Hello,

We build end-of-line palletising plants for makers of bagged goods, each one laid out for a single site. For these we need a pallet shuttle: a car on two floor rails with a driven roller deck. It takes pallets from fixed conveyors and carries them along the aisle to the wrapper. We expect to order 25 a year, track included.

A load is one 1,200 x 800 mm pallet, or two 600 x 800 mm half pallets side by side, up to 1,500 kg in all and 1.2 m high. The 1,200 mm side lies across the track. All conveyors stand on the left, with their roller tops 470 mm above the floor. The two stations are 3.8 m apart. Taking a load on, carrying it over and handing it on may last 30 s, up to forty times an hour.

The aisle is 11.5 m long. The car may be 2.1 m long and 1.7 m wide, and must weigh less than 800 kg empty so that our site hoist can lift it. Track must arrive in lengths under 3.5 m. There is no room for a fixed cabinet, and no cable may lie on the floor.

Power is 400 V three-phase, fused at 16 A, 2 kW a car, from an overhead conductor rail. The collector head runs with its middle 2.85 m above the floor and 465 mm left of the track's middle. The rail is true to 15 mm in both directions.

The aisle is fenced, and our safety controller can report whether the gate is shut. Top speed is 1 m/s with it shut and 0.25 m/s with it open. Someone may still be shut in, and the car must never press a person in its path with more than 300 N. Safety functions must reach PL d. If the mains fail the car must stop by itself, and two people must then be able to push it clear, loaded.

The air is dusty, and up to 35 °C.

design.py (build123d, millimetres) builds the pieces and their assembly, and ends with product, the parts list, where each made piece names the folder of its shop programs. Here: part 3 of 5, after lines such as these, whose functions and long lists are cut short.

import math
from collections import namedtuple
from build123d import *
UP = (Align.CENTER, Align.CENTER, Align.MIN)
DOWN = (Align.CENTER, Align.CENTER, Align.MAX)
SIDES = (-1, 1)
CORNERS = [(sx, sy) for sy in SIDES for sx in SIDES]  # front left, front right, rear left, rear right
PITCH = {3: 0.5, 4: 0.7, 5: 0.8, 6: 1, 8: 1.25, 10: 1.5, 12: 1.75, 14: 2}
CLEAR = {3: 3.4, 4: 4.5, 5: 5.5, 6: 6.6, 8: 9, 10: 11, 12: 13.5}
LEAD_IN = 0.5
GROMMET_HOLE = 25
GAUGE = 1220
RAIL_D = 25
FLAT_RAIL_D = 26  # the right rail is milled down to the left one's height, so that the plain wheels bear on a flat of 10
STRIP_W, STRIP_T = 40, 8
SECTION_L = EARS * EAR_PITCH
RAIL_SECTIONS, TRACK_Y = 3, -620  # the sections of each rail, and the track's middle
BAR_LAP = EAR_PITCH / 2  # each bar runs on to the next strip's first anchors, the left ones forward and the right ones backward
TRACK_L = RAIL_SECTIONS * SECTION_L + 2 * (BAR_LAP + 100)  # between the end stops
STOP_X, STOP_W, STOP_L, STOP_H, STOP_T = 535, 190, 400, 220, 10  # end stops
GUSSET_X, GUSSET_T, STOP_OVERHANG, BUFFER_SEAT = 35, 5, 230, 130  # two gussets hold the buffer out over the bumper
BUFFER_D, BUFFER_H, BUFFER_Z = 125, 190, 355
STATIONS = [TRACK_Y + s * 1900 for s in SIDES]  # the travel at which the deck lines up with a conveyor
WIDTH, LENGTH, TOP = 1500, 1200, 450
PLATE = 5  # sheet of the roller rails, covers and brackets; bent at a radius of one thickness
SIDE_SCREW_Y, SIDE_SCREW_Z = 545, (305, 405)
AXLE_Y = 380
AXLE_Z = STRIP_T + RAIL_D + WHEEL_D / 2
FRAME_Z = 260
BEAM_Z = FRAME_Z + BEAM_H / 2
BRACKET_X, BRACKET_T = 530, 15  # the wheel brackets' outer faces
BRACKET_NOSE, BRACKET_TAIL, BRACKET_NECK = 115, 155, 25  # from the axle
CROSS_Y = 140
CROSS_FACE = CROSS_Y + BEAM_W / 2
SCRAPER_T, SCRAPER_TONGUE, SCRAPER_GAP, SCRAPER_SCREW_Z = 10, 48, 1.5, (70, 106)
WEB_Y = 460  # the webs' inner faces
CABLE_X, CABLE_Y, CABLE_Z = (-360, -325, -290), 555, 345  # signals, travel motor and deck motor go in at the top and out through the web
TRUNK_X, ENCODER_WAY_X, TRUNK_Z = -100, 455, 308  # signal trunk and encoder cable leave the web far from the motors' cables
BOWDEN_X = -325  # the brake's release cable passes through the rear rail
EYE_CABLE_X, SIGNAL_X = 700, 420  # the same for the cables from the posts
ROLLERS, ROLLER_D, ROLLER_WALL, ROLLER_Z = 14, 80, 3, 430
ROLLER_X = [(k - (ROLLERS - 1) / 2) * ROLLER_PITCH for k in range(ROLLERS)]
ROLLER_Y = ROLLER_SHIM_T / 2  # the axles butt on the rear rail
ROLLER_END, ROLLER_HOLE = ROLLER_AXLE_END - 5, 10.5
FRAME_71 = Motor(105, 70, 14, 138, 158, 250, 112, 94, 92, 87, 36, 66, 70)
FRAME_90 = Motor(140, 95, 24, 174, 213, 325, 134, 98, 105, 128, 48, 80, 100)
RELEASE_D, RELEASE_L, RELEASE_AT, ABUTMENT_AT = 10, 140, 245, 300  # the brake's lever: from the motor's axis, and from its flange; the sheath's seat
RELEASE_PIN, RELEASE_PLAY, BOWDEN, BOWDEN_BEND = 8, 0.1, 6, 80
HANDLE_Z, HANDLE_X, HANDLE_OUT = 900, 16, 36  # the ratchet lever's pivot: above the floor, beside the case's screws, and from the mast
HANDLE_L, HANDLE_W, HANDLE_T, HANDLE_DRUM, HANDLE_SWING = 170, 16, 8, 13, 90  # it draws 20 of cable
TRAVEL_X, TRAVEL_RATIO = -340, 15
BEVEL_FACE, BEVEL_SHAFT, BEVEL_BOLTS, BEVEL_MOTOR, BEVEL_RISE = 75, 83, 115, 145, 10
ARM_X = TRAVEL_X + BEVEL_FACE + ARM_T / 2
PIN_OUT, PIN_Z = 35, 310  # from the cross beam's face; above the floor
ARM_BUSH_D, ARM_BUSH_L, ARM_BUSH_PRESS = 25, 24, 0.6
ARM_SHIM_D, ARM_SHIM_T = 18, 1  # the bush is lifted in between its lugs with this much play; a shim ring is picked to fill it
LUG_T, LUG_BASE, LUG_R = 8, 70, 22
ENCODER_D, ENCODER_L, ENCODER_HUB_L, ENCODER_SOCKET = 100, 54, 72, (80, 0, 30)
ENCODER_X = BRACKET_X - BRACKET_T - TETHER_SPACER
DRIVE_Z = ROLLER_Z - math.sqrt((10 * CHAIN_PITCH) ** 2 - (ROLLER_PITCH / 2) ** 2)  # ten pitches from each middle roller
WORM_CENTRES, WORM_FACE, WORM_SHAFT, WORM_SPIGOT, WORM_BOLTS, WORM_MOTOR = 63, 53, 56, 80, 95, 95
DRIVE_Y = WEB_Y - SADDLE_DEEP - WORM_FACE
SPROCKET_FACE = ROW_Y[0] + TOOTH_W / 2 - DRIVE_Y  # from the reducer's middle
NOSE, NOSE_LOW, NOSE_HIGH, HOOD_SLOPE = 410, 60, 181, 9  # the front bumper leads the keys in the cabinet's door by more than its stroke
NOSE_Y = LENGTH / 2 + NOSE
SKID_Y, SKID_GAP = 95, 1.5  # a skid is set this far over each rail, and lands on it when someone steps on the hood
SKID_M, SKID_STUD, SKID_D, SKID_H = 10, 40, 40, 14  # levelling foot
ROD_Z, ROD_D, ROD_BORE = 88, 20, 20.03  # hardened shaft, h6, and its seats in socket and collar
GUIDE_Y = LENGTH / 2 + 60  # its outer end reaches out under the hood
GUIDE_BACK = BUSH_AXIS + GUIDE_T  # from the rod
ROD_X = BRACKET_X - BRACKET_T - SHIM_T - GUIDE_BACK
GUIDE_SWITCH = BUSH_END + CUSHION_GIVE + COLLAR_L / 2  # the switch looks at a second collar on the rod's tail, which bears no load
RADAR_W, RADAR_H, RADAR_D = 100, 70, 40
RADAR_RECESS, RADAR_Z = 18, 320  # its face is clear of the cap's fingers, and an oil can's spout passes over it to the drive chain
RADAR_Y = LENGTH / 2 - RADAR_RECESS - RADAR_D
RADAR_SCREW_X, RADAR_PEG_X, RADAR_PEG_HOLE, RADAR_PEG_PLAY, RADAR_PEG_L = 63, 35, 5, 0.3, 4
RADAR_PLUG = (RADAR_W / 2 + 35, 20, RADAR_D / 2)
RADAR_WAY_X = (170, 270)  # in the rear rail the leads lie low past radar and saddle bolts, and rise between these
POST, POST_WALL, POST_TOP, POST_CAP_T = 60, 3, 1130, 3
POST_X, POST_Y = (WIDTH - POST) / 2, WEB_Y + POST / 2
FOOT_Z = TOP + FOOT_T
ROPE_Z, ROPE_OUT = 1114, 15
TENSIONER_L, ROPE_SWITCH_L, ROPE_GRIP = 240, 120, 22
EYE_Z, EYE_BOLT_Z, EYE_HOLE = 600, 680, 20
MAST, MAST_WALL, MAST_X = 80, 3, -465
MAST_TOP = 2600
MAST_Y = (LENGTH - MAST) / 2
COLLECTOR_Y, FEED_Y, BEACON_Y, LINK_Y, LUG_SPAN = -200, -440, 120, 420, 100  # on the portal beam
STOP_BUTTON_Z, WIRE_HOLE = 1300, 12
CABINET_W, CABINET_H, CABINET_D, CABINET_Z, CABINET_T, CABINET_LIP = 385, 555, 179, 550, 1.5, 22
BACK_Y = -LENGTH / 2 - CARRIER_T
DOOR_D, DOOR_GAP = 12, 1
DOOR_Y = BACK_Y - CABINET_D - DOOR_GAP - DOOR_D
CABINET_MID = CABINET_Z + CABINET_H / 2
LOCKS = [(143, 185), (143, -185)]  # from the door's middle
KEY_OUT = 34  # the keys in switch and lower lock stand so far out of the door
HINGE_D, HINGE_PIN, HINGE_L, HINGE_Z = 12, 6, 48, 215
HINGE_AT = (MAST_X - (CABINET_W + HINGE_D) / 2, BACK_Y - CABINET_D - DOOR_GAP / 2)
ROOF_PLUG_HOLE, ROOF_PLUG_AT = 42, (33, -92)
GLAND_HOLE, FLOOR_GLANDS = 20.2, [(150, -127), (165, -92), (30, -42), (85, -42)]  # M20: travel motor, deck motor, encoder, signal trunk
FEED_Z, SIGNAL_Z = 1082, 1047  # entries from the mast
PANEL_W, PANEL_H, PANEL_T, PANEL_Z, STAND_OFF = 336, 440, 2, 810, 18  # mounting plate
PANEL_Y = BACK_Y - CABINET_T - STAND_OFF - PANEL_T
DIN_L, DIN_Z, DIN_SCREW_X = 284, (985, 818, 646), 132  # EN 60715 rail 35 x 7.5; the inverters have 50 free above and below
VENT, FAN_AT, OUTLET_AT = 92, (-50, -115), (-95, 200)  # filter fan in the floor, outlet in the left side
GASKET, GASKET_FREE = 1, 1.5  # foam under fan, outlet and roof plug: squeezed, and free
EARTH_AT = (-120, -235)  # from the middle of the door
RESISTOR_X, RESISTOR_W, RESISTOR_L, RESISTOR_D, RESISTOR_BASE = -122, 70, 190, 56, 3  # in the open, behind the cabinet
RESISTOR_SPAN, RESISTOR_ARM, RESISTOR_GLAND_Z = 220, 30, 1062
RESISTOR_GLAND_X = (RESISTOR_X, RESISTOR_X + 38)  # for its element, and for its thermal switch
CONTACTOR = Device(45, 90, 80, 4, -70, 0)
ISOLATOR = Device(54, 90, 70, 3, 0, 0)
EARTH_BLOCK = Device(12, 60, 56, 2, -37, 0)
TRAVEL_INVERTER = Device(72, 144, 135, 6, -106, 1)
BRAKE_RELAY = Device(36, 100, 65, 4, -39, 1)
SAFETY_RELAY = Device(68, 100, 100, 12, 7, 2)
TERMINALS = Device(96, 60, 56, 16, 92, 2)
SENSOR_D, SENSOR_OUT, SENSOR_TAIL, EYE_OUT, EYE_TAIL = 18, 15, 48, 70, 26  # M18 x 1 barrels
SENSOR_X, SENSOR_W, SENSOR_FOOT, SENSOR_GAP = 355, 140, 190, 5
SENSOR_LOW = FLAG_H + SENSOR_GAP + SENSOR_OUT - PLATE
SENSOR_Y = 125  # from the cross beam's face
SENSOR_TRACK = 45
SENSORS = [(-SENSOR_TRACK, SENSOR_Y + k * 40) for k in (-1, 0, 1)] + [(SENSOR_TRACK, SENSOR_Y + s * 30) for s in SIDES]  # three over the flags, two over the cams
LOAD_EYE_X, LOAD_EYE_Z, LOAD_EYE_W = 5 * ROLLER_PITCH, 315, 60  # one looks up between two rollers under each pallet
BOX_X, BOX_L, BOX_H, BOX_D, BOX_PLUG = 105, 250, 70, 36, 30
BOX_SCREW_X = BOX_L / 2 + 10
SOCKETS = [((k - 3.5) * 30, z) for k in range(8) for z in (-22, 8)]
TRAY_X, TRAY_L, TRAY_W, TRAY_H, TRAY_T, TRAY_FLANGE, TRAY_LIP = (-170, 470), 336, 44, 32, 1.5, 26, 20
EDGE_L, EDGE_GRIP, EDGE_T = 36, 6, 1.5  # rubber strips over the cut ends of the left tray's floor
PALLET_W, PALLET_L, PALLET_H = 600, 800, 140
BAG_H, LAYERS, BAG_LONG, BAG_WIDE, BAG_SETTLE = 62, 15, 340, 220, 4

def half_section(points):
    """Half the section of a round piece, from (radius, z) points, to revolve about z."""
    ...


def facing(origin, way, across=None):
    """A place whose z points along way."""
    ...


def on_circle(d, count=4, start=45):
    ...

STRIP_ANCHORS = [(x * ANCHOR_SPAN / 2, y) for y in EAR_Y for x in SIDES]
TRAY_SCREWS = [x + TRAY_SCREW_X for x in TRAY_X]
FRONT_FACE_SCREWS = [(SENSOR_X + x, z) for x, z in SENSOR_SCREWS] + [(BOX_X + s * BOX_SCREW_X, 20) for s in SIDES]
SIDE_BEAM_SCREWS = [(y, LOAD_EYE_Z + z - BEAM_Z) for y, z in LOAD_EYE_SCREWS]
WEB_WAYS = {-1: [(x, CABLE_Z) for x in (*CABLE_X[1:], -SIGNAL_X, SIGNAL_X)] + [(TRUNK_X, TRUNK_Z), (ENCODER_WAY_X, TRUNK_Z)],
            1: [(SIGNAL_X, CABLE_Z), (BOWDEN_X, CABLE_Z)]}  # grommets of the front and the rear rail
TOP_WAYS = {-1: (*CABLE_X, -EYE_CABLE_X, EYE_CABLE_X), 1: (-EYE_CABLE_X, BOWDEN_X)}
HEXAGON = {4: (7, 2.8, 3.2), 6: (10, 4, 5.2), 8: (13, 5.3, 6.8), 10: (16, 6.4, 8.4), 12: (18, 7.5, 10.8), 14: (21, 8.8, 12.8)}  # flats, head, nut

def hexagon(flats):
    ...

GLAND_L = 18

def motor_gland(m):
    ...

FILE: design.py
def make_rope_tensioner():
    """Eye, turnbuckle and rope grip, along -x."""
    with BuildPart() as tensioner:
        Cylinder(11, ROPE_GRIP, align=UP)
        with Locations(facing((0, 0, ROPE_OUT), (-1, 0, 0))):
            Cylinder(4, TENSIONER_L, align=UP)
            with Locations((0, 0, TENSIONER_L / 2 - 10)):
                Cylinder(6, 130)
            with Locations((0, 0, TENSIONER_L)):
                Cylinder(8, 28, align=DOWN)
        Cylinder(CLEAR[8] / 2, ROPE_GRIP, align=UP, mode=Mode.SUBTRACT)
    return tensioner.part


ROPE_PLUG = (42, 0, 52)


def make_rope_switch():
    """Its pull eye points along +x; a lip beside the post keeps it from turning."""
    with BuildPart() as switch:
        with BuildSketch():
            with Locations((25, 0)):
                RectangleRounded(100, 40, 5)
        extrude(amount=36)
        with Locations((POST / 2 + 0.5, 0, 0)):
            Box(6, 24, 12, align=(Align.MIN, Align.CENTER, Align.MAX))
        with Locations(facing((0, 0, ROPE_OUT), (1, 0, 0))):
            Cylinder(11, ROPE_SWITCH_L - 22, align=UP)
            Cylinder(5, ROPE_SWITCH_L, align=UP)
        with Locations(ROPE_PLUG):
            Cylinder(7, 20, align=DOWN)
        Cylinder(CLEAR[8] / 2, ROPE_GRIP, align=UP, mode=Mode.SUBTRACT)
        with Locations((0, 0, ROPE_GRIP)):
            Cylinder(12, 20, align=UP, mode=Mode.SUBTRACT)
    return switch.part


LUG_T_SMALL = 4


def fixing_plate(w):
    """The base of a unit that two M6 screws hold, one at each end along y."""
    with BuildSketch() as plate:
        RectangleRounded(w, LUG_SPAN + 20, 8)
        with Locations((0, -LUG_SPAN / 2), (0, LUG_SPAN / 2)):
            Circle(CLEAR[6] / 2, mode=Mode.SUBTRACT)
    return plate.sketch


TOW_Z, TOW_BAR, TOW_SLEEVE, TOW_SLIDE, TOW_PLAY = 78, 16, 26, 38, 0.4
TOW_SWAY, TOW_LIFT = 20, 40  # the collector floats so far to each side, and upward from where it rests
TOW_H, COLLECTOR_BOX = TOW_Z + TOW_SLEEVE / 2, 60
COLLECTOR_GLAND = (0, -58, TOW_H + COLLECTOR_BOX / 2)


def make_tow_arm():
    """A post with a fork, whose square bar lies across the track."""
    span, low = TOW_SLIDE + 2 * TOW_SWAY, TOW_Z - TOW_SLEEVE
    with BuildPart() as arm:
        extrude(fixing_plate(64), LUG_T_SMALL)
        Box(20, 20, low, align=UP)
        with Locations((0, 0, low)):
            Box(span + 10, TOW_SLEEVE, TOW_H - low - 2, align=UP)
        with Locations((0, 0, low + 5)):
            Box(span, TOW_SLEEVE, TOW_H, align=UP, mode=Mode.SUBTRACT)
        with Locations((0, 0, TOW_Z)):
            Box(span, TOW_BAR, TOW_BAR)
    return arm.part


def make_tow_link():
    """It slides on the fork's bar, and the collector slides on its upright: so the collector is only towed."""
    with BuildPart() as link:
        with Locations((0, 0, TOW_Z)):
            Box(TOW_SLIDE, TOW_SLEEVE, TOW_SLEEVE)
            Box(TOW_SLIDE, TOW_BAR + TOW_PLAY, TOW_BAR + TOW_PLAY, mode=Mode.SUBTRACT)
        with Locations((0, 0, TOW_H)):
            Box(TOW_BAR, TOW_BAR, COLLECTOR_BOX + TOW_LIFT, align=UP)
        with Locations((0, 0, TOW_H + COLLECTOR_BOX + TOW_LIFT)):
            Box(TOW_SLEEVE, TOW_SLEEVE, 4, align=UP)
    return link.part


def make_collector():
    """Its head runs in the plant's conductor rail."""
    with BuildPart() as trolley:
        with Locations((0, 0, TOW_H)):
            Box(64, 80, COLLECTOR_BOX, align=UP)  # terminal box
            Box(TOW_BAR + TOW_PLAY, TOW_BAR + TOW_PLAY, COLLECTOR_BOX, align=UP, mode=Mode.SUBTRACT)
            with GridLocations(0, 56, 1, 2):
                Box(8, 20, 120, align=UP)
        with Locations(facing(COLLECTOR_GLAND, (0, -1, 0))):
            Cylinder(11, GLAND_L, align=DOWN)
        with Locations((0, 0, TOW_H + 140)):
            Box(26, 220, 54)
            with Locations((0, -85, -12), (0, 85, -12)):
                Cylinder(17, 44, rotation=(0, 90, 0))  # rollers
            with Locations((0, -40, 10), (0, 0, 10), (0, 40, 10)):
                Box(42, 30, 8)  # carbon brushes
    return trolley.part


def make_beacon_base():
    with BuildPart() as base:
        extrude(fixing_plate(66), LUG_T_SMALL)
        Cylinder(33, 55, align=UP)
        with Locations((0, 0, 55)):
            Cylinder(30, 8, align=DOWN, mode=Mode.SUBTRACT)
        with Locations((0, 0, 30)), PolarLocations(33, 12):
            Box(6, 5, 24, mode=Mode.SUBTRACT)  # sounder
    return base.part


def make_beacon_dome():
    with BuildPart() as dome:
        with Locations((0, 0, 55)):
            Cylinder(32, 75, align=UP)
            Cylinder(30.02, 8, align=DOWN)
        fillet(dome.faces().sort_by(Axis.Z)[-1].edges(), 20)
    return dome.part


def make_data_link():
    with BuildPart() as link:
        extrude(fixing_plate(60), LUG_T_SMALL)
        Box(60, 70, 90, align=UP)
        with Locations(facing((0, 35, 60), (0, 1, 0))):
            Cylinder(22, 4, align=UP)  # lens
    return link.part


def make_safety_radar():
    """It looks along z from the middle of its face; two pegs on its back locate it."""
    with BuildPart() as radar:
        with BuildSketch():
            RectangleRounded(RADAR_W, RADAR_H, 6)
        extrude(amount=RADAR_D)
        with BuildSketch():
            SlotCenterToCenter(2 * RADAR_SCREW_X, 18)
            with GridLocations(2 * RADAR_SCREW_X, 0, 2, 1):
                Circle(CLEAR[6] / 2, mode=Mode.SUBTRACT)
        extrude(amount=LUG_T_SMALL)
        with GridLocations(2 * RADAR_PEG_X, 0, 2, 1):
            Cylinder((RADAR_PEG_HOLE - RADAR_PEG_PLAY) / 2, RADAR_PEG_L, align=DOWN)
        chamfer(radar.edges().group_by(Axis.Z)[0], LEAD_IN)
        with Locations(facing(RADAR_PLUG, (1, 0, 0))):
            Cylinder(7, RADAR_PLUG[0], align=DOWN)  # keyed M12 plug
    return radar.part


def make_stop_box():
    with BuildPart() as box:
        extrude(fixing_plate(66), LUG_T_SMALL)
        with BuildSketch():
            RectangleRounded(66, 72, 8)
        extrude(amount=55)
    return box.part


def make_stop_button():
    with BuildPart() as button:
        revolve(half_section([(0, 55), (14, 55), (14, 72), (20, 72), (20, 82), (14, 87), (0, 88)]), Axis.Z)
    return button.part


HANDLE_PLANE = Plane((HANDLE_X, 0, HANDLE_OUT), x_dir=(0, 1, 0), z_dir=(1, 0, 0))


def make_release_case():
    """The cable leaves it along +y. Its ratchet and its switch are not drawn"""
    with BuildPart() as case:
        extrude(fixing_plate(66), LUG_T_SMALL)
        with BuildSketch():
            RectangleRounded(60, 64, 5)
        extrude(amount=HANDLE_OUT + 22)
        with BuildSketch(HANDLE_PLANE):
            Circle(HANDLE_DRUM + BOWDEN / 2 + 1)
            with Locations((HANDLE_W / 2, -HANDLE_W / 2)):
                Rectangle(HANDLE_L, HANDLE_L, align=(Align.MAX, Align.MIN))  # the slot's ends stop the lever
        extrude(amount=HANDLE_T / 2 + RELEASE_PLAY, both=True, mode=Mode.SUBTRACT)
        with Locations(HANDLE_PLANE):
            Cylinder((RELEASE_PIN + RELEASE_PLAY) / 2, 4 * HANDLE_T, mode=Mode.SUBTRACT)
        with Locations(facing((HANDLE_X, 0, HANDLE_OUT - HANDLE_DRUM), (0, 1, 0))):
            Cylinder(BOWDEN / 2 + RELEASE_PLAY, LUG_SPAN / 2, align=UP, mode=Mode.SUBTRACT)
    return case.part


def make_release_lever():
    """It lies along the mast. Pulled out level, it stays on its ratchet until the button in its grip is pressed."""
    with BuildPart() as lever:
        with BuildSketch(HANDLE_PLANE):
            Circle(HANDLE_DRUM - BOWDEN / 2)
            Rectangle(HANDLE_L / 2, HANDLE_W, align=(Align.MAX, Align.CENTER))
        extrude(amount=HANDLE_T / 2, both=True)
        with Locations(HANDLE_PLANE):
            Cylinder(RELEASE_PIN / 2, 3 * HANDLE_T)
        with Locations(facing((HANDLE_X, -HANDLE_L, HANDLE_OUT), (0, 1, 0))):
            Cylinder(11, 100, align=UP)  # grip
            Cylinder(6, 8, align=DOWN)  # button
    return lever.part


BOX_GLAND = (-BOX_L / 2 - GLAND_L, TRUNK_Z - BEAM_Z, BOX_D / 2)


def make_sensor_box():
    """Sixteen keyed M12 sockets, with their plugs."""
    with BuildPart() as box:
        Box(BOX_L, BOX_H, BOX_D, align=UP)
        with BuildSketch():
            with Locations((0, 20)):
                SlotOverall(2 * BOX_SCREW_X + 18, 18)
                with Locations((-BOX_SCREW_X, 0), (BOX_SCREW_X, 0)):
                    Circle(CLEAR[6] / 2, mode=Mode.SUBTRACT)
        extrude(amount=LUG_T_SMALL)
        with Locations(SOCKETS):
            Cylinder(7, BOX_D + BOX_PLUG, align=UP)
        with Locations(facing(BOX_GLAND, (-1, 0, 0))):
            Cylinder(11, GLAND_L, align=DOWN)
    return box.part


def make_grommet(panel):
    r, lip = GROMMET_HOLE / 2, GROMMET_HOLE / 2 + 3
    with BuildPart() as grommet:
        revolve(half_section([(r - 3, 2), (lip - 1, 2), (lip, 0), (r, 0), (r, -panel), (r + 1.2, -panel), (r - 1, -panel - 3), (r - 3, -panel - 3)]), Axis.Z)
    return grommet.part


def make_snap_cap(head, high, hole, panel):
    r, deep = hole / 2 - 0.1, panel + 9
    with BuildPart() as cap:
        revolve(half_section([(0, high), (head / 2 - high / 4, high), (head / 2, 0.75 * high), (head / 2, 0), (r, 0), (r, -panel), (r + 0.6, -panel - 0.6),
                              (r - 0.6, -deep), (r - 1.4, -deep), (r - 1.4, high - 1.5), (0, high - 1.5)]), Axis.Z)
        with PolarLocations(r, 8):
            Box(8, hole / 6, deep, align=DOWN, mode=Mode.SUBTRACT)  # between the fingers
    return cap.part


GLAND_H, GLAND_THREAD = 27, 7.5


def make_gland():
    """Its rubber seal and clamping cage, which fill the bore round the cable, are left out"""
    with BuildPart() as gland:
        extrude(hexagon(25), 17)
        revolve(half_section([(0, -GLAND_THREAD), (10, -GLAND_THREAD), (10, 17), (12, 17), (11, 23), (8, GLAND_H), (0, GLAND_H)]), Axis.Z)
        Cylinder(6.5, 2 * GLAND_H, mode=Mode.SUBTRACT)
    return gland.part


def make_panel_nut(d, flats, high):
    with BuildPart() as nut:
        extrude(hexagon(flats), high)
        Cylinder(d / 2, high, align=UP, mode=Mode.SUBTRACT)
    return nut.part


BARREL_L, CONTACTS_D = 16, 50


def operator_head():
    """22 mm panel operator, with the lug that fits the hole's notch."""
    with BuildPart() as head:
        Cylinder(15, 10, align=UP)
        chamfer(head.faces().sort_by(Axis.Z)[-1].edges(), 1.5)
        Cylinder(11, BARREL_L, align=DOWN)
        Box(3, 12.7, CABINET_T - 0.2, align=(Align.CENTER, Align.MIN, Align.MAX))
    return head.part


def make_key_switch():
    """With its key, and the spare one that hangs from it on a ring; they are one solid"""
    with BuildPart() as switch:
        add(operator_head())
        Cylinder(9.5, 12, align=UP)
        with BuildSketch(Plane.YZ):
            Rectangle(8, KEY_OUT / 2, align=(Align.CENTER, Align.MIN))
            with Locations((0, KEY_OUT)):
                RectangleRounded(24, 20, 7, align=(Align.CENTER, Align.MAX))
        extrude(amount=1, both=True)
        with BuildSketch(Plane.XY.offset(KEY_OUT - 10)):
            with Locations((0, -16)):
                Circle(9)
                Circle(7.5, mode=Mode.SUBTRACT)
            with Locations((0, -32)):
                RectangleRounded(24, 20, 7)
                Rectangle(8, 30, align=(Align.CENTER, Align.MAX))
        extrude(amount=1, both=True)
    return switch.part


def make_reset_bezel():
    with BuildPart() as bezel:
        add(operator_head())
        with Locations((0, 0, 5)):
            Cylinder(11, 5, align=UP, mode=Mode.SUBTRACT)
    return bezel.part


def make_reset_lens():
    with BuildPart() as lens:
        with Locations((0, 0, 5)):
            Cylinder(11, 10, align=UP)
        fillet(lens.faces().sort_by(Axis.Z)[-1].edges(), 2)
    return lens.part


def make_contact_block():
    """Ring nut and contacts, behind the door."""
    with BuildPart() as block:
        Cylinder(14.5, BARREL_L, align=UP)
        with Locations((0, 0, BARREL_L)):
            Box(30, 40, CONTACTS_D - BARREL_L, align=UP)
        Cylinder(11, BARREL_L, align=UP, mode=Mode.SUBTRACT)
        with Locations((0, 0, CONTACTS_D)), GridLocations(18, 28, 2, 2):
            Cylinder(3.3, 6, mode=Mode.SUBTRACT)  # terminal screws
    return block.part


LOCK_GRIP = DOOR_D + DOOR_GAP + CABINET_T


def make_lock_housing():
    with BuildPart() as housing:
        with BuildSketch():
            Circle(11)
            Rectangle(20, 22, mode=Mode.INTERSECT)
        extrude(amount=-LOCK_GRIP)
        with BuildSketch():
            RectangleRounded(30, 44, 3)
        extrude(amount=6)
        Cylinder(7.6, 2 * LOCK_GRIP, mode=Mode.SUBTRACT)
        with Locations((0, 0, 1)):
            Cylinder(10, 6, align=UP, mode=Mode.SUBTRACT)
    return housing.part


TONGUE_T, TONGUE_W, TONGUE_REACH, TONGUE_SQUARE, TONGUE_RAMP, TONGUE_HUB = 6, 24, 45, 8, 10, 12


def make_lock_insert():
    """For a double-bit key; its square carries the tongue."""
    with BuildPart() as insert:
        with Locations((0, 0, 1)):
            Cylinder(7.5, LOCK_GRIP + 1, align=DOWN)
            Cylinder(9, 1.5, align=UP)
            Box(4, 14, 4.5, align=UP)
        Box(TONGUE_SQUARE, TONGUE_SQUARE, LOCK_GRIP + TONGUE_T - 0.5, align=DOWN)
        with Locations((0, 0, -LOCK_GRIP - TONGUE_T)):
            Cylinder(6 / 2, 13, align=UP, mode=Mode.SUBTRACT)
    return insert.part


def make_door_key():
    with BuildPart() as key:
        with Locations((0, 0, 2.5)):
            Cylinder(8.5, KEY_OUT - 2.5, align=UP)
            Box(4.2, 14.2, 4, align=UP, mode=Mode.SUBTRACT)
        with BuildSketch(Plane.XY.offset(KEY_OUT)):
            Rectangle(14, 54, align=(Align.CENTER, Align.MIN))
            with Locations((0, 60)):
                Circle(12)
                Circle(8, mode=Mode.SUBTRACT)
        extrude(amount=-4)
    return key.part


def make_lock_tongue():
    """It turns behind the cabinet's frame; ramps on its flanks and tip draw the door onto the seal."""
    with BuildPart() as tongue:
        for down, back in ((0, TONGUE_RAMP), (TONGUE_T - 0.5, 0)):
            with BuildSketch(Plane.XY.offset(-LOCK_GRIP - down)):
                Rectangle(TONGUE_REACH - back, TONGUE_W - 2 * back, align=(Align.MIN, Align.CENTER))
        loft()
        extrude(tongue.faces().sort_by(Axis.Z)[0], 0.5)
        with Locations((0, 0, -LOCK_GRIP)):
            Box(2 * TONGUE_HUB, TONGUE_W, TONGUE_T, align=DOWN)
        Box(TONGUE_SQUARE + 0.1, TONGUE_SQUARE + 0.1, 2 * LOCK_GRIP, align=DOWN, mode=Mode.SUBTRACT)
    return tongue.part


def make_hinge_frame_leaf():
    """The pin lies along z; the leaf's flank stops the door at 180 degrees."""
    r = HINGE_D / 2
    with BuildPart() as leaf:
        with BuildSketch():
            Circle(r - 0.5)
            with Locations((r, 1)):
                Rectangle(1.5 * r, 25, align=(Align.MAX, Align.MIN))
            Circle(HINGE_PIN / 2, mode=Mode.SUBTRACT)
        extrude(amount=HINGE_L / 2, both=True)
        with Locations((0, 0, -HINGE_L / 4)):
            Box(2 * HINGE_D, HINGE_D + 1, HINGE_L / 2 + 0.3, align=UP, mode=Mode.SUBTRACT)
    return leaf.part


def make_hinge_door_leaf():
    r = HINGE_D / 2
    with BuildPart() as leaf:
        with BuildSketch():
            Circle(r - 0.5)
            with Locations((r, -1)):
                Rectangle(r / 2, DOOR_D - 3, align=(Align.MAX, Align.MAX))
            Circle(HINGE_PIN / 2 + 0.07, mode=Mode.SUBTRACT)
        extrude(amount=HINGE_L / 4, both=True)
    return leaf.part


def make_hinge_pin():
    with BuildPart() as pin:
        Cylinder(HINGE_PIN / 2 + 0.02, HINGE_L)
        with Locations((0, 0, HINGE_L / 2)):
            Cylinder(HINGE_PIN / 2 + 1.5, 2, align=UP)
    return pin.part


SEAL_W, SEAL_H = 18, 15.5


def make_door_seal():
    """Drawn at its free height; the shut door squeezes it by a quarter."""
    with BuildPart() as seal:
        with BuildSketch(Plane.XY.offset(-CABINET_T)):
            RectangleRounded(CABINET_W - 2 * (CABINET_LIP - SEAL_W), CABINET_H - 2 * (CABINET_LIP - SEAL_W), SEAL_W + 2)
            RectangleRounded(CABINET_W - 2 * CABINET_LIP, CABINET_H - 2 * CABINET_LIP, 2, mode=Mode.SUBTRACT)
        extrude(amount=-SEAL_H)
    return seal.part


FAN_DEEP = 32


def vent_frame(deep):
    """A slotted grille on a frame that snaps into a square hole; the filter mat behind the grille is left out"""
    with BuildPart() as frame:
        with BuildSketch():
            RectangleRounded(VENT + 16, VENT + 16, 7)
        extrude(amount=4)
        with BuildSketch():
            RectangleRounded(VENT + 16, VENT + 16, 7)
            RectangleRounded(VENT + 13, VENT + 13, 5.5, mode=Mode.SUBTRACT)
        extrude(amount=-GASKET)  # this rim sets the gasket's squeeze
        Box(VENT - 0.2, VENT - 0.2, deep, align=DOWN)
        with BuildSketch(Plane.XZ, Plane.YZ):
            x, z = VENT / 2, -GASKET - CABINET_T
            Polygon((-x - 0.7, z), (-x - 0.7, z - 2), (0.5 - x, z - 7), (x - 0.5, z - 7), (x + 0.7, z - 2), (x + 0.7, z), align=None)  # barbs, with their lead-in
        extrude(amount=25, both=True)
        with Locations((0, 0, 2)):
            Box(VENT - 3, VENT - 3, deep + 2, align=DOWN, mode=Mode.SUBTRACT)
        with GridLocations(0, 10, 1, 9):
            Box(VENT - 6, 7, 8, mode=Mode.SUBTRACT)
    return frame.part


def make_vent_gasket():
    with BuildPart() as gasket:
        with BuildSketch():
            RectangleRounded(VENT + 12, VENT + 12, 5)
            Rectangle(VENT + 2, VENT + 2, mode=Mode.SUBTRACT)
        extrude(amount=GASKET_FREE)
    return gasket.part


def make_outlet_filter():
    return vent_frame(12)


def make_cabinet_fan():
    with BuildPart() as fan:
        add(vent_frame(FAN_DEEP))
        with Locations((0, 0, -FAN_DEEP)):
            Cylinder(17, 24, align=UP)
            Box(5, VENT - 2, 3, align=UP)  # strut
            with GridLocations(0, 10, 1, 9):
                Box(VENT - 2, 3, 2, align=UP)  # finger guard
            with Locations((0, 0, 14)), PolarLocations(28, 7):
                Box(28, 20, 1.5, rotation=(35, 0, 0))
    return fan.part


CLIP_OUT = 14


def make_cable_clip():
    """The cables run through it along y."""
    with BuildPart() as clip:
        Box(25, 20, 2, align=UP)
        with BuildSketch(Plane.XZ):
            RectangleRounded(20, CLIP_OUT + 6, 4, align=(Align.CENTER, Align.MIN))
            with Locations((0, CLIP_OUT)):
                SlotOverall(16, 8, mode=Mode.SUBTRACT)
        extrude(amount=4, both=True)
    return clip.part


EARTH_STUD_L = 16


def make_earth_stud():
    with BuildPart() as stud:
        Cylinder(3, EARTH_STUD_L, align=UP)
        Cylinder(6, 4, align=UP)  # collar and ring terminal
        extrude(Pos(0, 0, 4) * hexagon(HEXAGON[6][0]), HEXAGON[6][2])
    return stud.part


DIN_W, DIN_H = 35, 7.5


def make_din_rail():
    with BuildPart() as rail:
        with BuildSketch(Plane.YZ):
            Rectangle(27, DIN_H, align=(Align.CENTER, Align.MIN))
            with Locations((0, DIN_H)):
                Rectangle(DIN_W, 1, align=(Align.CENTER, Align.MAX))
                Rectangle(25, DIN_H - 1, align=(Align.CENTER, Align.MAX), mode=Mode.SUBTRACT)
        extrude(amount=DIN_L / 2, both=True)
        with Locations((-DIN_SCREW_X, 0), (DIN_SCREW_X, 0)):
            Cylinder(CLEAR[4] / 2, 2, mode=Mode.SUBTRACT)
    return rail.part


def make_device(device):
    """A unit that clips on the rail, with screw terminals along its top and bottom."""
    shoulder = device.d - 12
    with BuildPart() as unit:
        with BuildSketch(Plane.YZ):
            with Locations((0, DIN_H)):
                Rectangle(device.h, shoulder - DIN_H, align=(Align.CENTER, Align.MIN))
                Rectangle(device.h - 36, device.d - DIN_H, align=(Align.CENTER, Align.MIN))
                Rectangle(DIN_W + 4, 5, align=(Align.CENTER, Align.MAX))  # the clip
                Rectangle(DIN_W + 0.2, 1.1, align=(Align.CENTER, Align.MAX), mode=Mode.SUBTRACT)
                Rectangle(DIN_W - 0.8, 5, align=(Align.CENTER, Align.MAX), mode=Mode.SUBTRACT)
        extrude(amount=device.w / 2, both=True)
        with Locations((0, 0, shoulder)), GridLocations(device.w / device.poles, device.h - 18, device.poles, 2):
            Cylinder(2.2, 8, mode=Mode.SUBTRACT)
        with Locations((0, 0, device.d)):
            Box(0.7 * device.w, (device.h - 36) / 3, 4, mode=Mode.SUBTRACT)  # toggle or display
    return unit.part


def make_braking_resistor():
    """The element stands in a guard that is slotted at the sides and shut toward the load; two M6 screws hold its base."""
    with BuildPart() as resistor:
        Box(RESISTOR_W, RESISTOR_L, RESISTOR_D, align=UP)
        Box(RESISTOR_W - 2, RESISTOR_L - 2, RESISTOR_D - 1, align=UP, mode=Mode.SUBTRACT)
        with Locations((0, 0, RESISTOR_D / 2)), GridLocations(0, 12, 1, 14):
            Box(RESISTOR_W, 5, RESISTOR_D - 14, mode=Mode.SUBTRACT)
        with BuildSketch():
            RectangleRounded(RESISTOR_W, RESISTOR_SPAN + 20, 5)
            with GridLocations(0, RESISTOR_SPAN, 1, 2):
                Circle(CLEAR[6] / 2, mode=Mode.SUBTRACT)
        extrude(amount=RESISTOR_BASE)
        Box(40, 150, 24, align=UP)
    return resistor.part


# ---------------------------------------------------------------- the load


def make_pallet():
    with BuildPart() as pallet:
        with BuildSketch():
            RectangleRounded(PALLET_W, PALLET_L, 20)
        extrude(amount=PALLET_H)
        with BuildSketch(Plane.XZ):
            with Locations((0, 65)), GridLocations(260, 0, 2, 1):
                RectangleRounded(200, 80, 12)  # fork entries
        extrude(amount=PALLET_L / 2, both=True, mode=Mode.SUBTRACT)
        with GridLocations(0, 350, 1, 2):
            Box(PALLET_W, 250, 105, align=UP, mode=Mode.SUBTRACT)  # between the three runners
    return pallet.part


def bag(w, length):
    """It is drawn a little into its neighbours, as it settles."""
    with BuildPart() as full:
        Box(w + BAG_SETTLE, length + BAG_SETTLE, BAG_H + BAG_SETTLE, align=UP)
        fillet(full.edges(), BAG_H / 2 - 3)
    return full.part


def bag_layer(first):
    """Two bags lengthwise on the left, and up to four across on the right."""
    with BuildPart() as layer:
        with Locations([(BAG_WIDE / 2, (k - 1.5) * PALLET_L / 4) for k in range(first, 4)]):
            add(bag(BAG_LONG, PALLET_L / 4))
        with Locations((-BAG_LONG / 2, 0)), GridLocations(0, PALLET_L / 2, 1, 2):
            add(bag(BAG_WIDE, PALLET_L / 2))
    return layer.part


def make_bag_stack():
    """The top layer is one bag short."""
    with BuildPart() as stack:
        with Locations([(BAG_SETTLE * (k % 2), 0, k * BAG_H) for k in range(LAYERS)]):
            add(bag_layer(0))
        with Locations((BAG_SETTLE, 0, LAYERS * BAG_H)):
            add(bag_layer(1))
    return stack.part


# ---------------------------------------------------------------- where the copies stand

X, Y, Z = Vector(1, 0, 0), Vector(0, 1, 0), Vector(0, 0, 1)


def at(x, y, z, way=Z, across=None):
    return facing((x, y, z), tuple(way), across and tuple(across))


def turned(side):
    """The front one as drawn, the rear one turned round."""
    return Rot(0, 0, 180 if side > 0 else 0)


def cornered(sx, sy, x, y, z):
    """For a piece drawn at the front right: x outward, y toward the car's middle."""
    return at(sx * x, sy * y, z, Z * -sx * sy, X * sx)


SECTIONS = [Pos(s * GAUGE / 2, TRACK_Y + (k - (RAIL_SECTIONS - 1) / 2) * SECTION_L, 0) for s in SIDES for k in range(RAIL_SECTIONS)]  # left, then right
BARS = [section * Pos(0, math.copysign(BAR_LAP, section.position.X), STRIP_T + (RAIL_D, FLAT_RAIL_D)[k // RAIL_SECTIONS] / 2) for k, section in enumerate(SECTIONS)]
BAR_JOINTS = [k for k in range(len(SECTIONS)) if k % RAIL_SECTIONS]  # these bars meet the one before them
CAM_SECTIONS = (RAIL_SECTIONS, 2 * RAIL_SECTIONS - 1)
STOPS = [Pos(sx * STOP_X, TRACK_Y + sy * TRACK_L / 2, 0) * turned(-sy) for sx, sy in CORNERS]
BUFFERS = [stop * at(0, -STOP_OVERHANG, BUFFER_Z, -Y) for stop in STOPS]
FLAGS = [Pos(SENSOR_X - SENSOR_TRACK, run - CROSS_FACE - SENSOR_Y, 0) for run in STATIONS]
RAIL_ANCHORS = [section * Pos(x, y, STRIP_T) for section in SECTIONS for x, y in STRIP_ANCHORS]

SIDE_SCREWS = [at(sx * WIDTH / 2, sy * SIDE_SCREW_Y, z, X * sx) for sx, sy in CORNERS for z in SIDE_SCREW_Z]
UNITS = [at(sx * BRACKET_X, sy * AXLE_Y, AXLE_Z, X * sx, Y * -sy) for sx, sy in CORNERS]
WHEELS = [at(sx * GAUGE / 2, sy * AXLE_Y, AXLE_Z, X * sx, Z) for sx, sy in CORNERS]
SCRAPER_FACE = AXLE_Y + BRACKET_NOSE + SCRAPER_T
SCRAPERS = [at(sx * GAUGE / 2, sy * (SCRAPER_FACE - SCRAPER_T / 2), STRIP_T + RAIL_D / 2, Z, X * sx) for sx, sy in CORNERS]
ENCODER = at(ENCODER_X, AXLE_Y, AXLE_Z, -X, -Y)
TRAVEL_MOTOR = at(TRAVEL_X, BEVEL_MOTOR - AXLE_Y, AXLE_Z + BEVEL_RISE, -Y, -Z)
SET_COLLARS = [at(TRAVEL_X + s * BEVEL_SHAFT, -AXLE_Y, AXLE_Z, X * s, -Z) for s in SIDES]
PIN_Y = -CROSS_FACE - PIN_OUT
PIN_X, PIN_GRIP = ARM_X + ARM_SHIM_T / 2, (ARM_BUSH_L + ARM_SHIM_T) / 2 + LUG_T
DECK_SHAFT = at(0, DRIVE_Y, DRIVE_Z, Y, Z)
DECK_ENDS = [DECK_SHAFT * at(0, 0, z, Z * s) for s, z in zip(SIDES, (-WORM_SHAFT, SPROCKET_FACE))]
DECK_MOTOR = at(WORM_MOTOR, DRIVE_Y, DRIVE_Z - WORM_CENTRES, -X, -Z)
ROLLER_ENDS = [at(x, ROLLER_Y + s * ROLLER_END, ROLLER_Z, Y * s, Z) for s in SIDES for x in ROLLER_X]
MIDDLE = ROLLERS // 2 - 1  # the drive chain lies on this roller and the next
LOOPS = [k for k in range(ROLLERS - 1) if k != MIDDLE]
BUMPERS = [turned(s) * Pos(0, -NOSE_Y, NOSE_LOW) for s in SIDES]
SOCKET_PLACES = [Pos(sx * ROD_X, sy * NOSE_Y, NOSE_LOW) * turned(sy) for sx, sy in CORNERS]
SKID_LEGS = [Pos(sx * GAUGE / 2, sy * NOSE_Y, NOSE_LOW) * turned(sy) for sx, sy in CORNERS]
SKIDS = [leg * Pos(0, SKID_Y, STRIP_T + RAIL_D + SKID_GAP + SKID_H - NOSE_LOW) for leg in SKID_LEGS]
GUIDES = [cornered(sx, sy, ROD_X, GUIDE_Y, ROD_Z) for sx, sy in CORNERS]
RODS = [at(sx * ROD_X, sy * GUIDE_Y, ROD_Z, Y * -sy, X) for sx, sy in CORNERS]  # z = 0 on the guide's outer end
POSTS = [Pos(sx * POST_X, sy * POST_Y, FOOT_Z) for sx, sy in CORNERS]
FEET = [place * turned(-sx) for place, (sx, _) in zip(POSTS, CORNERS)]
POST_FACES = [at(sx * POST_X, sy * (POST_Y + POST / 2), ROPE_Z, Y * sy) for sx, sy in CORNERS]
EYE_BRACKETS = [at(s * POST_X, -POST_Y - POST / 2, EYE_BOLT_Z, -Y) for s in SIDES]
EYES = [place * Pos(0, EYE_Z - EYE_BOLT_Z, PLATE) for place in EYE_BRACKETS]
LOAD_EYES = [at(s * LOAD_EYE_X, 0, LOAD_EYE_Z, -Z) for s in SIDES]
REFLECTORS = [at(s * POST_X, WEB_Y, EYE_Z, -Y) for s in SIDES]
BUMPER_SWITCHES = [place * at(GUIDE_BACK, GUIDE_SWITCH, 0, X) for place in GUIDES]
TRACK_SWITCHES = [Pos(SENSOR_X + x, -CROSS_FACE - y, SENSOR_LOW + PLATE) for x, y in SENSORS]
SENSOR_BOX = at(BOX_X, -CROSS_FACE, BEAM_Z, -Y)

RADARS = [at(0, s * RADAR_Y, RADAR_Z, Y * s) for s in SIDES]
MAST_FEET = [Pos(MAST_X, s * MAST_Y, TOP) for s in SIDES]
COLLECTOR, BEACON, DATA_LINK = [Pos(MAST_X, y, MAST_TOP) for y in (COLLECTOR_Y, BEACON_Y, LINK_Y)]
STOP_BOX, HANDLE = [at(MAST_X, LENGTH / 2, z, Y) for z in (STOP_BUTTON_Z, HANDLE_Z)]
CABINET = Pos(MAST_X, BACK_Y, CABINET_MID)
DOOR = at(MAST_X, DOOR_Y, CABINET_MID, -Y)
DOOR_LOCKS = [DOOR * Pos(*lock) for lock in LOCKS]
PANEL = at(MAST_X, PANEL_Y, PANEL_Z, -Y)
HINGES = [Pos(*HINGE_AT, CABINET_MID + s * HINGE_Z) for s in SIDES]
GLANDS = ([at(MAST_X + x, BACK_Y + y, CABINET_Z, -Z) for x, y in FLOOR_GLANDS] + [at(MAST_X + x, BACK_Y, RESISTOR_GLAND_Z, Y) for x in RESISTOR_GLAND_X]
          + [at(MAST_X, BACK_Y - CABINET_T, z, -Y) for z in (FEED_Z, SIGNAL_Z)])
SCREENED = (0, 1, 2, 4)  # the glands of both motors, the encoder and the resistor's element
EMC_GLANDS, PLAIN_GLANDS = [GLANDS[k] for k in SCREENED], [gland for k, gland in enumerate(GLANDS) if k not in SCREENED]
RESISTOR = at(MAST_X + RESISTOR_X, -LENGTH / 2, PANEL_Z, Y)
EARTH_STUDS = [at(MAST_X - CABINET_W / 2 + CABINET_T, BACK_Y - 120, CABINET_MID + EARTH_AT[1], X), DOOR * at(*EARTH_AT, -CABINET_T, -Z),
               at(MAST_X + 90, BACK_Y, CABINET_Z + 16, Y), at(MAST_X + MAST / 2, -MAST_Y, CABINET_Z + 20, X), Pos(MAST_X + 115, -512, TOP)]  # cabinet, door, cabinet's back, mast, chassis
VENTS = [CABINET * at(*FAN_AT, -CABINET_H / 2, -Z), CABINET * at(-CABINET_W / 2, *OUTLET_AT, -X)]
FAN, OUTLET = [place * Pos(0, 0, GASKET) for place in VENTS]
ROOF_PLUG = CABINET * Pos(*ROOF_PLUG_AT, CABINET_H / 2)
DOOR_LOOM_X, DOOR_LOOM_Z, SIDE_LOOM_Y = -145, (-142, -190), -135  # the door's cables: from its middle, and along the side
LOOM_LOOP_Z, STRAP_LOOP_Z = 585, 668  # the loops of the door's cables and of its earth strap pay out as it opens to 180 degrees
CLIPS = [DOOR * at(DOOR_LOOM_X, DOOR_LOOM_Z[0], -CABINET_T, -Z), CABINET * at(CABINET_T - CABINET_W / 2, SIDE_LOOM_Y, DOOR_LOOM_Z[1], X, Z)]
TOP_GROMMETS = [Pos(x, s * CABLE_Y, TOP) for s in SIDES for x in TOP_WAYS[s]]
WEB_GROMMETS = [at(x, s * WEB_Y, z, Y * -s) for s in SIDES for x, z in WEB_WAYS[s]]
BEAM_RIVETS = ([at(x, s * CROSS_Y, FRAME_Z, -Z) for x in TRAY_SCREWS for s in SIDES] + [at(x, -CROSS_FACE, BEAM_Z + z, -Y) for x, z in FRONT_FACE_SCREWS]
               + [at(s * BRACKET_X, y, BEAM_Z + z, X * -s) for s in SIDES for y, z in SIDE_BEAM_SCREWS])
PORTAL_RIVETS = [place * Pos(0, s * LUG_SPAN / 2) for place in (COLLECTOR, BEACON, DATA_LINK, STOP_BOX, HANDLE) for s in SIDES]
SMALL_GRIPS = [TRAY_T] * 4 + [PLATE] * 4 + [LUG_T_SMALL] * 2 + [PLATE] * 4 + [LUG_T_SMALL] * len(PORTAL_RIVETS)  # trays, sensor bracket, sensor box, eye brackets, portal
SMALL_SCREWS = [place * Pos(0, 0, grip) for place, grip in zip(BEAM_RIVETS + PORTAL_RIVETS, SMALL_GRIPS)]
BEHIND = Rot(180, 0, 0)


def on_rail(device):
    return at(MAST_X + device.x, PANEL_Y, DIN_Z[device.row], -Y)


def placed(piece, places):
    return [place * piece for place in places]


def moved(places, by):
    return [place * by for place in places]


# ---------------------------------------------------------------- cables

POWER, FEED, BRAKING, PAIRS, SIGNAL, LOOM, ROPE = 10, 12, 7, 7, 5, 4, 4  # diameters


def spot(place, x=0, y=0, z=0):
    return tuple((place * Pos(x, y, z)).position)


def way_through(body, d, corners, radius=None):
    """Straight runs between the corners, and bends of that radius, or of a little over three diameters."""
    corners = [Vector(c) for c in corners]
    ways = [(b - a).normalized() for a, b in zip(corners, corners[1:])]
    marks = [(corners[0], ways[0])]
    for corner, a, b in zip(corners[1:], ways, ways[1:]):
        back = (radius or 3.2 * d) * math.tan(math.radians(a.get_angle(b)) / 2)
        marks += [(corner - a * back, a), (corner + b * back, b)] * (back > 0.1)
    return [[body, list(p), list(way)] for p, way in marks + [(corners[-1], ways[-1])]]


def cable(d, *corners, finish="black rubber"):
    return {"d": d, "finish": finish, "through": way_through("car", d, corners)}


MAST_WAY_Y = MAST_Y - 5
PORTAL_WAY_Z = MAST_TOP - 45
TRAY_WAY_Z = FRAME_Z - TRAY_H + TRAY_T + POWER / 2 + 0.5
DECK_WAY_Z = TRAY_WAY_Z + EDGE_T  # the deck motor's cable passes over the edge strips
LANES = (1046, 915, 721, 582)  # above, between and below the rows of switchgear
DUCT_X = 178
MOTOR_LANE, DROP_Z = 712, 487  # under the inverters, in front of the other wires; between cabinet and front rail


def terminal(device, end, x, level):
    """Where a wire enters the top (1) or the bottom (-1) of a unit, and the corner in the lane next to it."""
    x, y = MAST_X + device.x + x, PANEL_Y - 13 - 4.5 * level
    return [(x, y, DIN_Z[device.row] + end * device.h / 2), (x, y, LANES[device.row + (end < 0)])]


def wire(start, end, level, duct=0, finish="blue plastic"):
    """From one unit to another; between two lanes it runs down the duct on the left (-1) or the right (1)."""
    a, b = terminal(*start, level), terminal(*end, level)[::-1]
    down = [(MAST_X + duct * DUCT_X, y, z) for _, y, z in (a[1], b[0])] if duct else []
    return cable(LOOM, *a, *down, *b, finish=finish)


def into_rail(k, grommet_x, z):
    """From a gland in the cabinet's floor through the top of the front rail, down to z."""
    x, y, _ = spot(GLANDS[k])
    return [(x, y, DROP_Z), (grommet_x, -CABLE_Y, DROP_Z), (grommet_x, -CABLE_Y, z)]


def above_gland(k, device):
    return (*spot(GLANDS[k])[:2], DIN_Z[device.row] - device.h / 2)


def to_motor(k, inverter, *corners):
    """In one length from the inverter's terminals, out through the front rail's web."""
    (x, y, foot), pole_x = above_gland(k, inverter), MAST_X + inverter.x
    return cable(POWER, (pole_x, y, foot), (pole_x, y, MOTOR_LANE), (x, y, MOTOR_LANE), *into_rail(k, CABLE_X[k + 1], CABLE_Z), *corners)


def to_brake_pair(k, inverter, pole_x):
    """The brake's two cores leave the motor cable where its sheath ends, and go on to their relay."""
    (_, y, foot), x = above_gland(k, inverter), MAST_X + inverter.x
    start, lane = terminal(BRAKE_RELAY, -1, pole_x, 8)
    y += (POWER + LOOM) / 2
    return cable(LOOM, start, (*lane[:2], foot - 15), (x, y, foot - 15), (x, y, foot), finish=BLACK)


def to_encoder():
    """In one length from the safety relay, along the floor of the front rail and through the right tray."""
    (x, y, z), floor, tray = spot(ENCODER, *ENCODER_SOCKET), FRAME_Z + PLATE + PAIRS / 2 + 0.5, TRAY_X[1] - 8
    return cable(PAIRS, above_gland(2, SAFETY_RELAY), *into_rail(2, CABLE_X[0] - POWER / 2, floor), (ENCODER_WAY_X - 120, -CABLE_Y, floor), (ENCODER_WAY_X, -CABLE_Y, TRUNK_Z),
                 (ENCODER_WAY_X, -385, TRUNK_Z), *along_tray(tray, -385)[::-1], (x, y - 45, z), (x, y, z))


def trunk():
    return cable(POWER, above_gland(3, TERMINALS), *into_rail(3, CABLE_X[0] + PAIRS / 2, TRUNK_Z), (TRUNK_X, -CABLE_Y, TRUNK_Z), (TRUNK_X, *TRUNK_GLAND[1:]), TRUNK_GLAND)


def bowden_cable():
    """From the ratchet lever's drum through the rear rail to the brake's lever; its bare ends are drawn as thick as its sheath"""
    drum, eye = spot(HANDLE, HANDLE_X, 0, HANDLE_OUT - HANDLE_DRUM), spot(TRAVEL_MOTOR, 0, -RELEASE_L, -RELEASE_AT - RELEASE_D / 2)
    first, *between, last = way_through("car", BOWDEN, [drum, (*drum[:2], HANDLE_Z - 140), (BOWDEN_X, CABLE_Y, TOP + 90), (BOWDEN_X, CABLE_Y, CABLE_Z),
                                                        (BOWDEN_X, 340, CABLE_Z), (eye[0], 210, eye[2]), eye], BOWDEN_BEND)
    seats = [["car", list(spot(HANDLE, HANDLE_X, LUG_SPAN / 2, HANDLE_OUT - HANDLE_DRUM)), first[2]], ["car", list(spot(TRAVEL_MOTOR, 0, -RELEASE_L, -ABUTMENT_AT)), last[2]]]
    return {"d": BOWDEN, "finish": "steel", "through": [["release lever", *first[1:]], seats[0], *between, seats[1], ["brake lever", *last[1:]]]}


def from_portal(k, x, *corners):
    """Down inside the front mast, through the cabinet's back to the terminal strip."""
    dx, dz = on_circle(8, 3, 90)[k]
    x, z = MAST_X + x, SIGNAL_Z + dz
    end = terminal(TERMINALS, 1, 22 + 6 * k, (3, 5, 4)[k])[::-1]
    y, lane = end[0][1], end[0][2]
    return cable(SIGNAL, *corners, (x, corners[-1][1], PORTAL_WAY_Z), (x, 7 - MAST_WAY_Y, PORTAL_WAY_Z), (x, 7 - MAST_WAY_Y, z),
                 (MAST_X + dx, 14 - LENGTH / 2, z), (MAST_X + dx, y, z), (MAST_X + DUCT_X + 6, y, z), (MAST_X + DUCT_X + 6, y, lane), *end, finish="grey plastic")


def to_socket(k, lane, *corners, dx=0):
    """From the last corner the cable goes to the lane; from there it runs at the socket's height to its plug. A Y-lead's cables enter it dx off its middle."""
    x, y, z = spot(SENSOR_BOX * Pos(dx, 0), *SOCKETS[k], BOX_D + BOX_PLUG)
    return cable(SIGNAL, *corners, (corners[-1][0], lane, z), (x, lane, z), (x, y, z), finish="grey plastic")


def from_track_switch(k, socket, lane, dx=0):
    x, y, z = spot(TRACK_SWITCHES[k], z=SENSOR_TAIL)
    return to_socket(socket, lane, (x, y, z), (x, y, z + 30), dx=dx)


def from_bumper_switch(k, socket, lane, way_x, way_z=175):
    """Out of the plug, up, inward behind the wheel bracket, and forward."""
    x, y, z = spot(BUMPER_SWITCHES[k], z=SENSOR_TAIL)
    out = x + CORNERS[k][0] * 20
    return to_socket(socket, lane, (x, y, z), (out, y, z), (out, y, way_z), (way_x, y, way_z), (way_x, lane, way_z))


def from_load_eye(k, socket, lane):
    x, y, z = spot(LOAD_EYES[k], z=EYE_TAIL)
    return to_socket(socket, lane, (x, y, z), (x, y, FRAME_Z - 20), (x, lane, FRAME_Z - 20))


def from_post(plug, grommet, dx, web_x, dz):
    """Down beside a post, through the top of the roller rail, along it and out through its web."""
    (x, y, z), (gx, gy, _) = plug, spot(grommet)
    out = math.copysign(abs(y) + 20, y)
    return [plug, (x, out, z), (x, out, TOP + 100), (gx + dx, gy, TOP + 30), (gx + dx, gy, CABLE_Z + dz), (web_x, gy, CABLE_Z + dz)]


def from_radar(k):
    """Along the roller rail, and out through its web under the lead from a post."""
    (x, y, z), (low, high), way_z = spot(RADARS[k], *RADAR_PLUG), RADAR_WAY_X, CABLE_Z - SIGNAL
    return [(x, y, z), (low, y, z), (high, y, way_z), (SIGNAL_X, y, way_z), (SIGNAL_X, SIDES[k] * (WEB_Y - 50), way_z)]


def under_radar():
    """Along the floor of the rear rail, and up again to the way through its web."""
    (low, high), floor = RADAR_WAY_X, FRAME_Z + PLATE + SIGNAL / 2 + 0.5
    return [(-low, CABLE_Y, floor), (low, CABLE_Y, floor), (high, CABLE_Y, CABLE_Z), (SIGNAL_X, CABLE_Y, CABLE_Z)]


def along_tray(x, lane):
    return [(x, TRAY_L / 2 + 50, TRAY_WAY_Z), (x, lane, TRAY_WAY_Z)]


def over_hinge(on_door, inside, finish):
    """The corners on the door, then those in the cabinet."""
    marks, count = way_through("car", LOOM, on_door + inside), 2 * len(on_door) - 1
    return {"d": LOOM, "finish": finish, "through": [["door", *mark[1:]] for mark in marks[:count]] + marks[count:]}


def from_contacts(place, k, device, x):
    """Across the door, in a hanging loop between a clip on each side of the hinge, to a unit in the cabinet."""
    start = spot(DOOR, place[0], place[1] - 20, -CABINET_T - CLIP_OUT - 12)
    held, caught = [spot(clip, 6 * k - 3, 0, CLIP_OUT) for clip in CLIPS]
    end = terminal(device, -1, x, 6 + k)[::-1]
    run, low, rise = start[2] - 14 - 2 * k, LOOM_LOOP_Z - 6 * k, (caught[0], caught[1] - 22 - 7 * k)
    on_door = [start, (*start[:2], run), (*held[:2], run), (*held[:2], low)]
    inside = [(*rise, low), (*rise, caught[2]), (caught[0], caught[1] + 28 - 8 * k, caught[2]), (caught[0] + 18 + 8 * k, *end[0][1:]), *end]
    return over_hinge(on_door, inside, "blue plastic")


FEED_END = (MAST_X + ISOLATOR.x, PANEL_Y - 50, DIN_Z[ISOLATOR.row] + ISOLATOR.h / 2)
TRAVEL_GLAND = spot(TRAVEL_MOTOR, *motor_gland(FRAME_90))
DECK_GLAND = spot(DECK_MOTOR, *motor_gland(FRAME_71))
TRUNK_GLAND = spot(SENSOR_BOX, *BOX_GLAND)
EARTH_RINGS = [spot(stud, z=2) for stud in EARTH_STUDS]
EARTH_TERMINAL = terminal(TERMINALS, -1, -20, 5)
EARTH = "#7fb82e plastic"


def feed():
    """From the floating collector in a slack loop to the portal, and down inside the front mast to the isolator."""
    x, y, z = spot(COLLECTOR, *COLLECTOR_GLAND)
    loop = [["collector", [x, y, z], list(-Y)], ["collector", [x, y - 60, z + 40], [0, -1, 1]]]
    inside = [(x, FEED_Y, MAST_TOP + 40), (x, FEED_Y, PORTAL_WAY_Z), (x, -MAST_WAY_Y, PORTAL_WAY_Z), (x, -MAST_WAY_Y, FEED_Z), (x, FEED_END[1], FEED_Z), FEED_END]
    return {"d": FEED, "finish": "black rubber", "through": loop + way_through("car", FEED, inside)}


def feed_earth():
    """The feed's two earth cores leave its sheath at the gland, and pass by the isolator."""
    (x, y, z), mouth = terminal(EARTH_BLOCK, 1, 0, 4)[0], spot(GLANDS[-2], z=GLAND_H - 2)
    return cable(LOOM, mouth, (MAST_X, y, FEED_Z), (x, y, FEED_Z), (x, y, z), finish=EARTH)


def to_resistor():
    """From the travel inverter up the left side, and out through the cabinet's back."""
    start, lane = terminal(TRAVEL_INVERTER, -1, 24, 7)
    side, y, z = MAST_X + 8 - DUCT_X, start[1], RESISTOR_GLAND_Z
    x, out, top = spot(RESISTOR, 0, -RESISTOR_L / 2, RESISTOR_D - 12)
    return cable(BRAKING, start, lane, (side, y, lane[2]), (side, y, z), (x, y, z), (x, out, z), (x, out, top))


def to_thermal_switch():
    """From the contactors' coils, out through the cabinet's back."""
    x, y, z = terminal(CONTACTOR, 1, RESISTOR_GLAND_X[1] - CONTACTOR.x, 8)[0]
    end = spot(RESISTOR, RESISTOR_W / 2 - 10, -RESISTOR_L / 2, RESISTOR_D - 12)
    return cable(BRAKING, (x, y, z), (x, y, RESISTOR_GLAND_Z), (x, end[1], RESISTOR_GLAND_Z), end)


def to_fan():
    start, (x, y, z) = terminal(TERMINALS, -1, -12, 7)[0], spot(FAN, VENT / 2, 0, 10 - FAN_DEEP)
    return cable(LOOM, start, (*start[:2], z), (x + 30, y, z), (x, y, z))


def door_strap():
    """From the door's earth stud in an arch to the cabinet's."""
    (ax, ay, az), (bx, by, bz) = [spot(stud, z=3) for stud in EARTH_STUDS[:2]]
    return over_hinge([(bx, by, bz + 6), (bx, by, STRAP_LOOP_Z)], [(ax, ay, STRAP_LOOP_Z), (ax, ay, az + 6)], EARTH)


def earth_straps():
    """From the cabinet's back to the mast, and on to the chassis."""
    (ax, ay, az), (bx, by, bz), (cx, cy, cz) = [spot(stud, z=3) for stud in EARTH_STUDS[2:]]
    return [cable(LOOM, (ax, ay, az - 6), (ax, ay, az - 32), (bx, by - 30, az - 32), (bx, by, az - 32), (bx, by, bz - 6), finish=EARTH),
            cable(LOOM, (bx, by + 6, bz), (bx, by + 28, bz), (cx - 35, cy, bz - 50), (cx - 35, cy, cz), (cx - 6, cy, cz), finish=EARTH)]


# ---------------------------------------------------------------- words for the lists of the product

STEEL, SHEET, GALVANISED, SHAFT, ACETAL = "mild steel S235", "steel DC01", "galvanised steel DX51D", "steel C45", "acetal (POM)"
RAIL_STEEL, HARD_SHAFT = "structural steel S355", "hardened shaft steel"
GREY, PALE, CREAM, YELLOW, RED, BLUE = "#b4b8ba paint", "#c4cbd0 paint", "#dcdad0 paint", "#dcbc2c paint", "#ac2a24 paint", "#27508f paint"
DOOR_GREY, ZINC, BRIGHT, BLACK = "#ccd0cc paint", "zinc steel", "bright steel", "black plastic"
TRAVEL_UNIT = "bevel-helical reducer 15:1, hollow shaft 40, with brake motor 400 V 1.5 kW 1420 rpm IP55, brake 5 N m with hand release for a Bowden cable"
DECK_UNIT = "worm reducer size 63 30:1, hollow shaft 25, with brake motor 400 V 0.37 kW 1380 rpm IP55, brake 4 N m"
ENCODER_UNIT = "safe absolute multi-turn encoder with sine-cosine track 2048, hollow shaft 40, with tether, 24 V, M23 plug"
RELEASE_UNIT = "ratchet hand brake lever for a Bowden cable, 20 mm of pull, 500 N, with position switch 2 NC 24 V"
SKID_UNIT = "levelling foot, fixed base M10 x 40, base 40, 150 kg"
BEARING_UNIT = "flanged bearing unit UCF208, shaft 40, bolts 102 apart"
BUFFER = "cellular polyurethane buffer 125 x 190, 2 kJ, stud M12"
COLLECTOR_UNIT = "current collector trolley, 5 poles, 400 V 25 A, with floating tow arm"
BEACON_UNIT = "LED beacon with sounder 24 V 5 W"
STOP_UNIT = "emergency stop station, 2 NC, 24 V"
RESET_UNIT = "push button head 22 mm with amber lens"
HINGE_UNIT = "weld-on enclosure hinge 12 x 48, 180 degrees"
LOCK_UNIT = "quarter-turn enclosure lock, double bit"
PROXIMITY = "inductive proximity switch M18, {}, range {} mm, 24 V, M12 plug"


def made(names, material, finish):
    return {name: {"folder": name.lower().replace(" ", "_"), "material": material, "finish": finish} for name in names.split(", ")}


def standard(names, size):
    return {name: {"bought": size} for name in names.split(", ")}


def bought(name, material, finish, grams, *threads, **words):
    return {"bought": name, "material": material, "finish": finish, "grams": grams, **({"threads": list(threads)} if threads else {}), **words}


def thread(male, d, start, end, pitch=None):
    """Between two points, or two heights on z."""
    start, end = [list(p) if isinstance(p, tuple) else [0, 0, p] for p in (start, end)]
    return {"male": male, "d": d, "pitch": pitch or PITCH[d], "from": start, "to": end}


def copies(name, *numbers):
    """The copies with these numbers, each a number or a range."""
    return [f"{name}-{k}" for n in numbers for k in (n if isinstance(n, range) else [n])]


def every(name, count):
    return copies(name, range(1, count + 1))


def ones(names):
    return [f"{name}-1" for name in names.split(", ")]


def joined(how, names, others):
    """Copy by copy; a single copy is joined to all the others."""
    count = max(len(names), len(others))
    return [[names[k * len(names) // count], others[k * len(others) // count], how] for k in range(count)]


def put(names, way=Z, travel=60):
    return {"put": names, "from": list(way), "travel": travel}


def along(names, *moves):
    return {"put": names, "path": [list(move) for move in moves]}


def both(name, way, travel=60, each=1, first=1):
    """So many copies from one side, and as many from the other."""
    return [put(copies(name, range(first + k * each, first + (k + 1) * each)), way * s, travel) for k, s in enumerate(SIDES)]


def left_right(name, way, travel=60):
    """A piece of each corner: the left ones from one side, the right ones from the other."""
    return [put(copies(name, 1 + k, 3 + k), way * s, travel) for k, s in enumerate(SIDES)]


def aside(name, steps, way=Z, travel=200):
    """Built as a group, then put in."""
    return [{"group": name, "steps": steps}, put(["@" + name], way, travel)]


def hinge(name, moves, place, axis, on="car", **words):
    return {"name": name, "type": "hinge", "on": on, "moves": moves, "at": list(place), "axis": list(axis), **words}


def section_steps(k):
    """Bar and cam are welded to the strip in the shop; on site the section is slid onto the dowel of the one before."""
    weldment = [put([STRIP_COPIES[k]]), put([BAR_COPIES[k]])] + [put(copies("Limit cam", n)) for n, section in enumerate(CAM_SECTIONS, 1) if section == k]
    return [put(copies("Rail dowel", n), Y, 200) for n, joint in enumerate(BAR_JOINTS, 1) if joint == k] + aside(f"rail section {k + 1}", weldment, Y, 200)
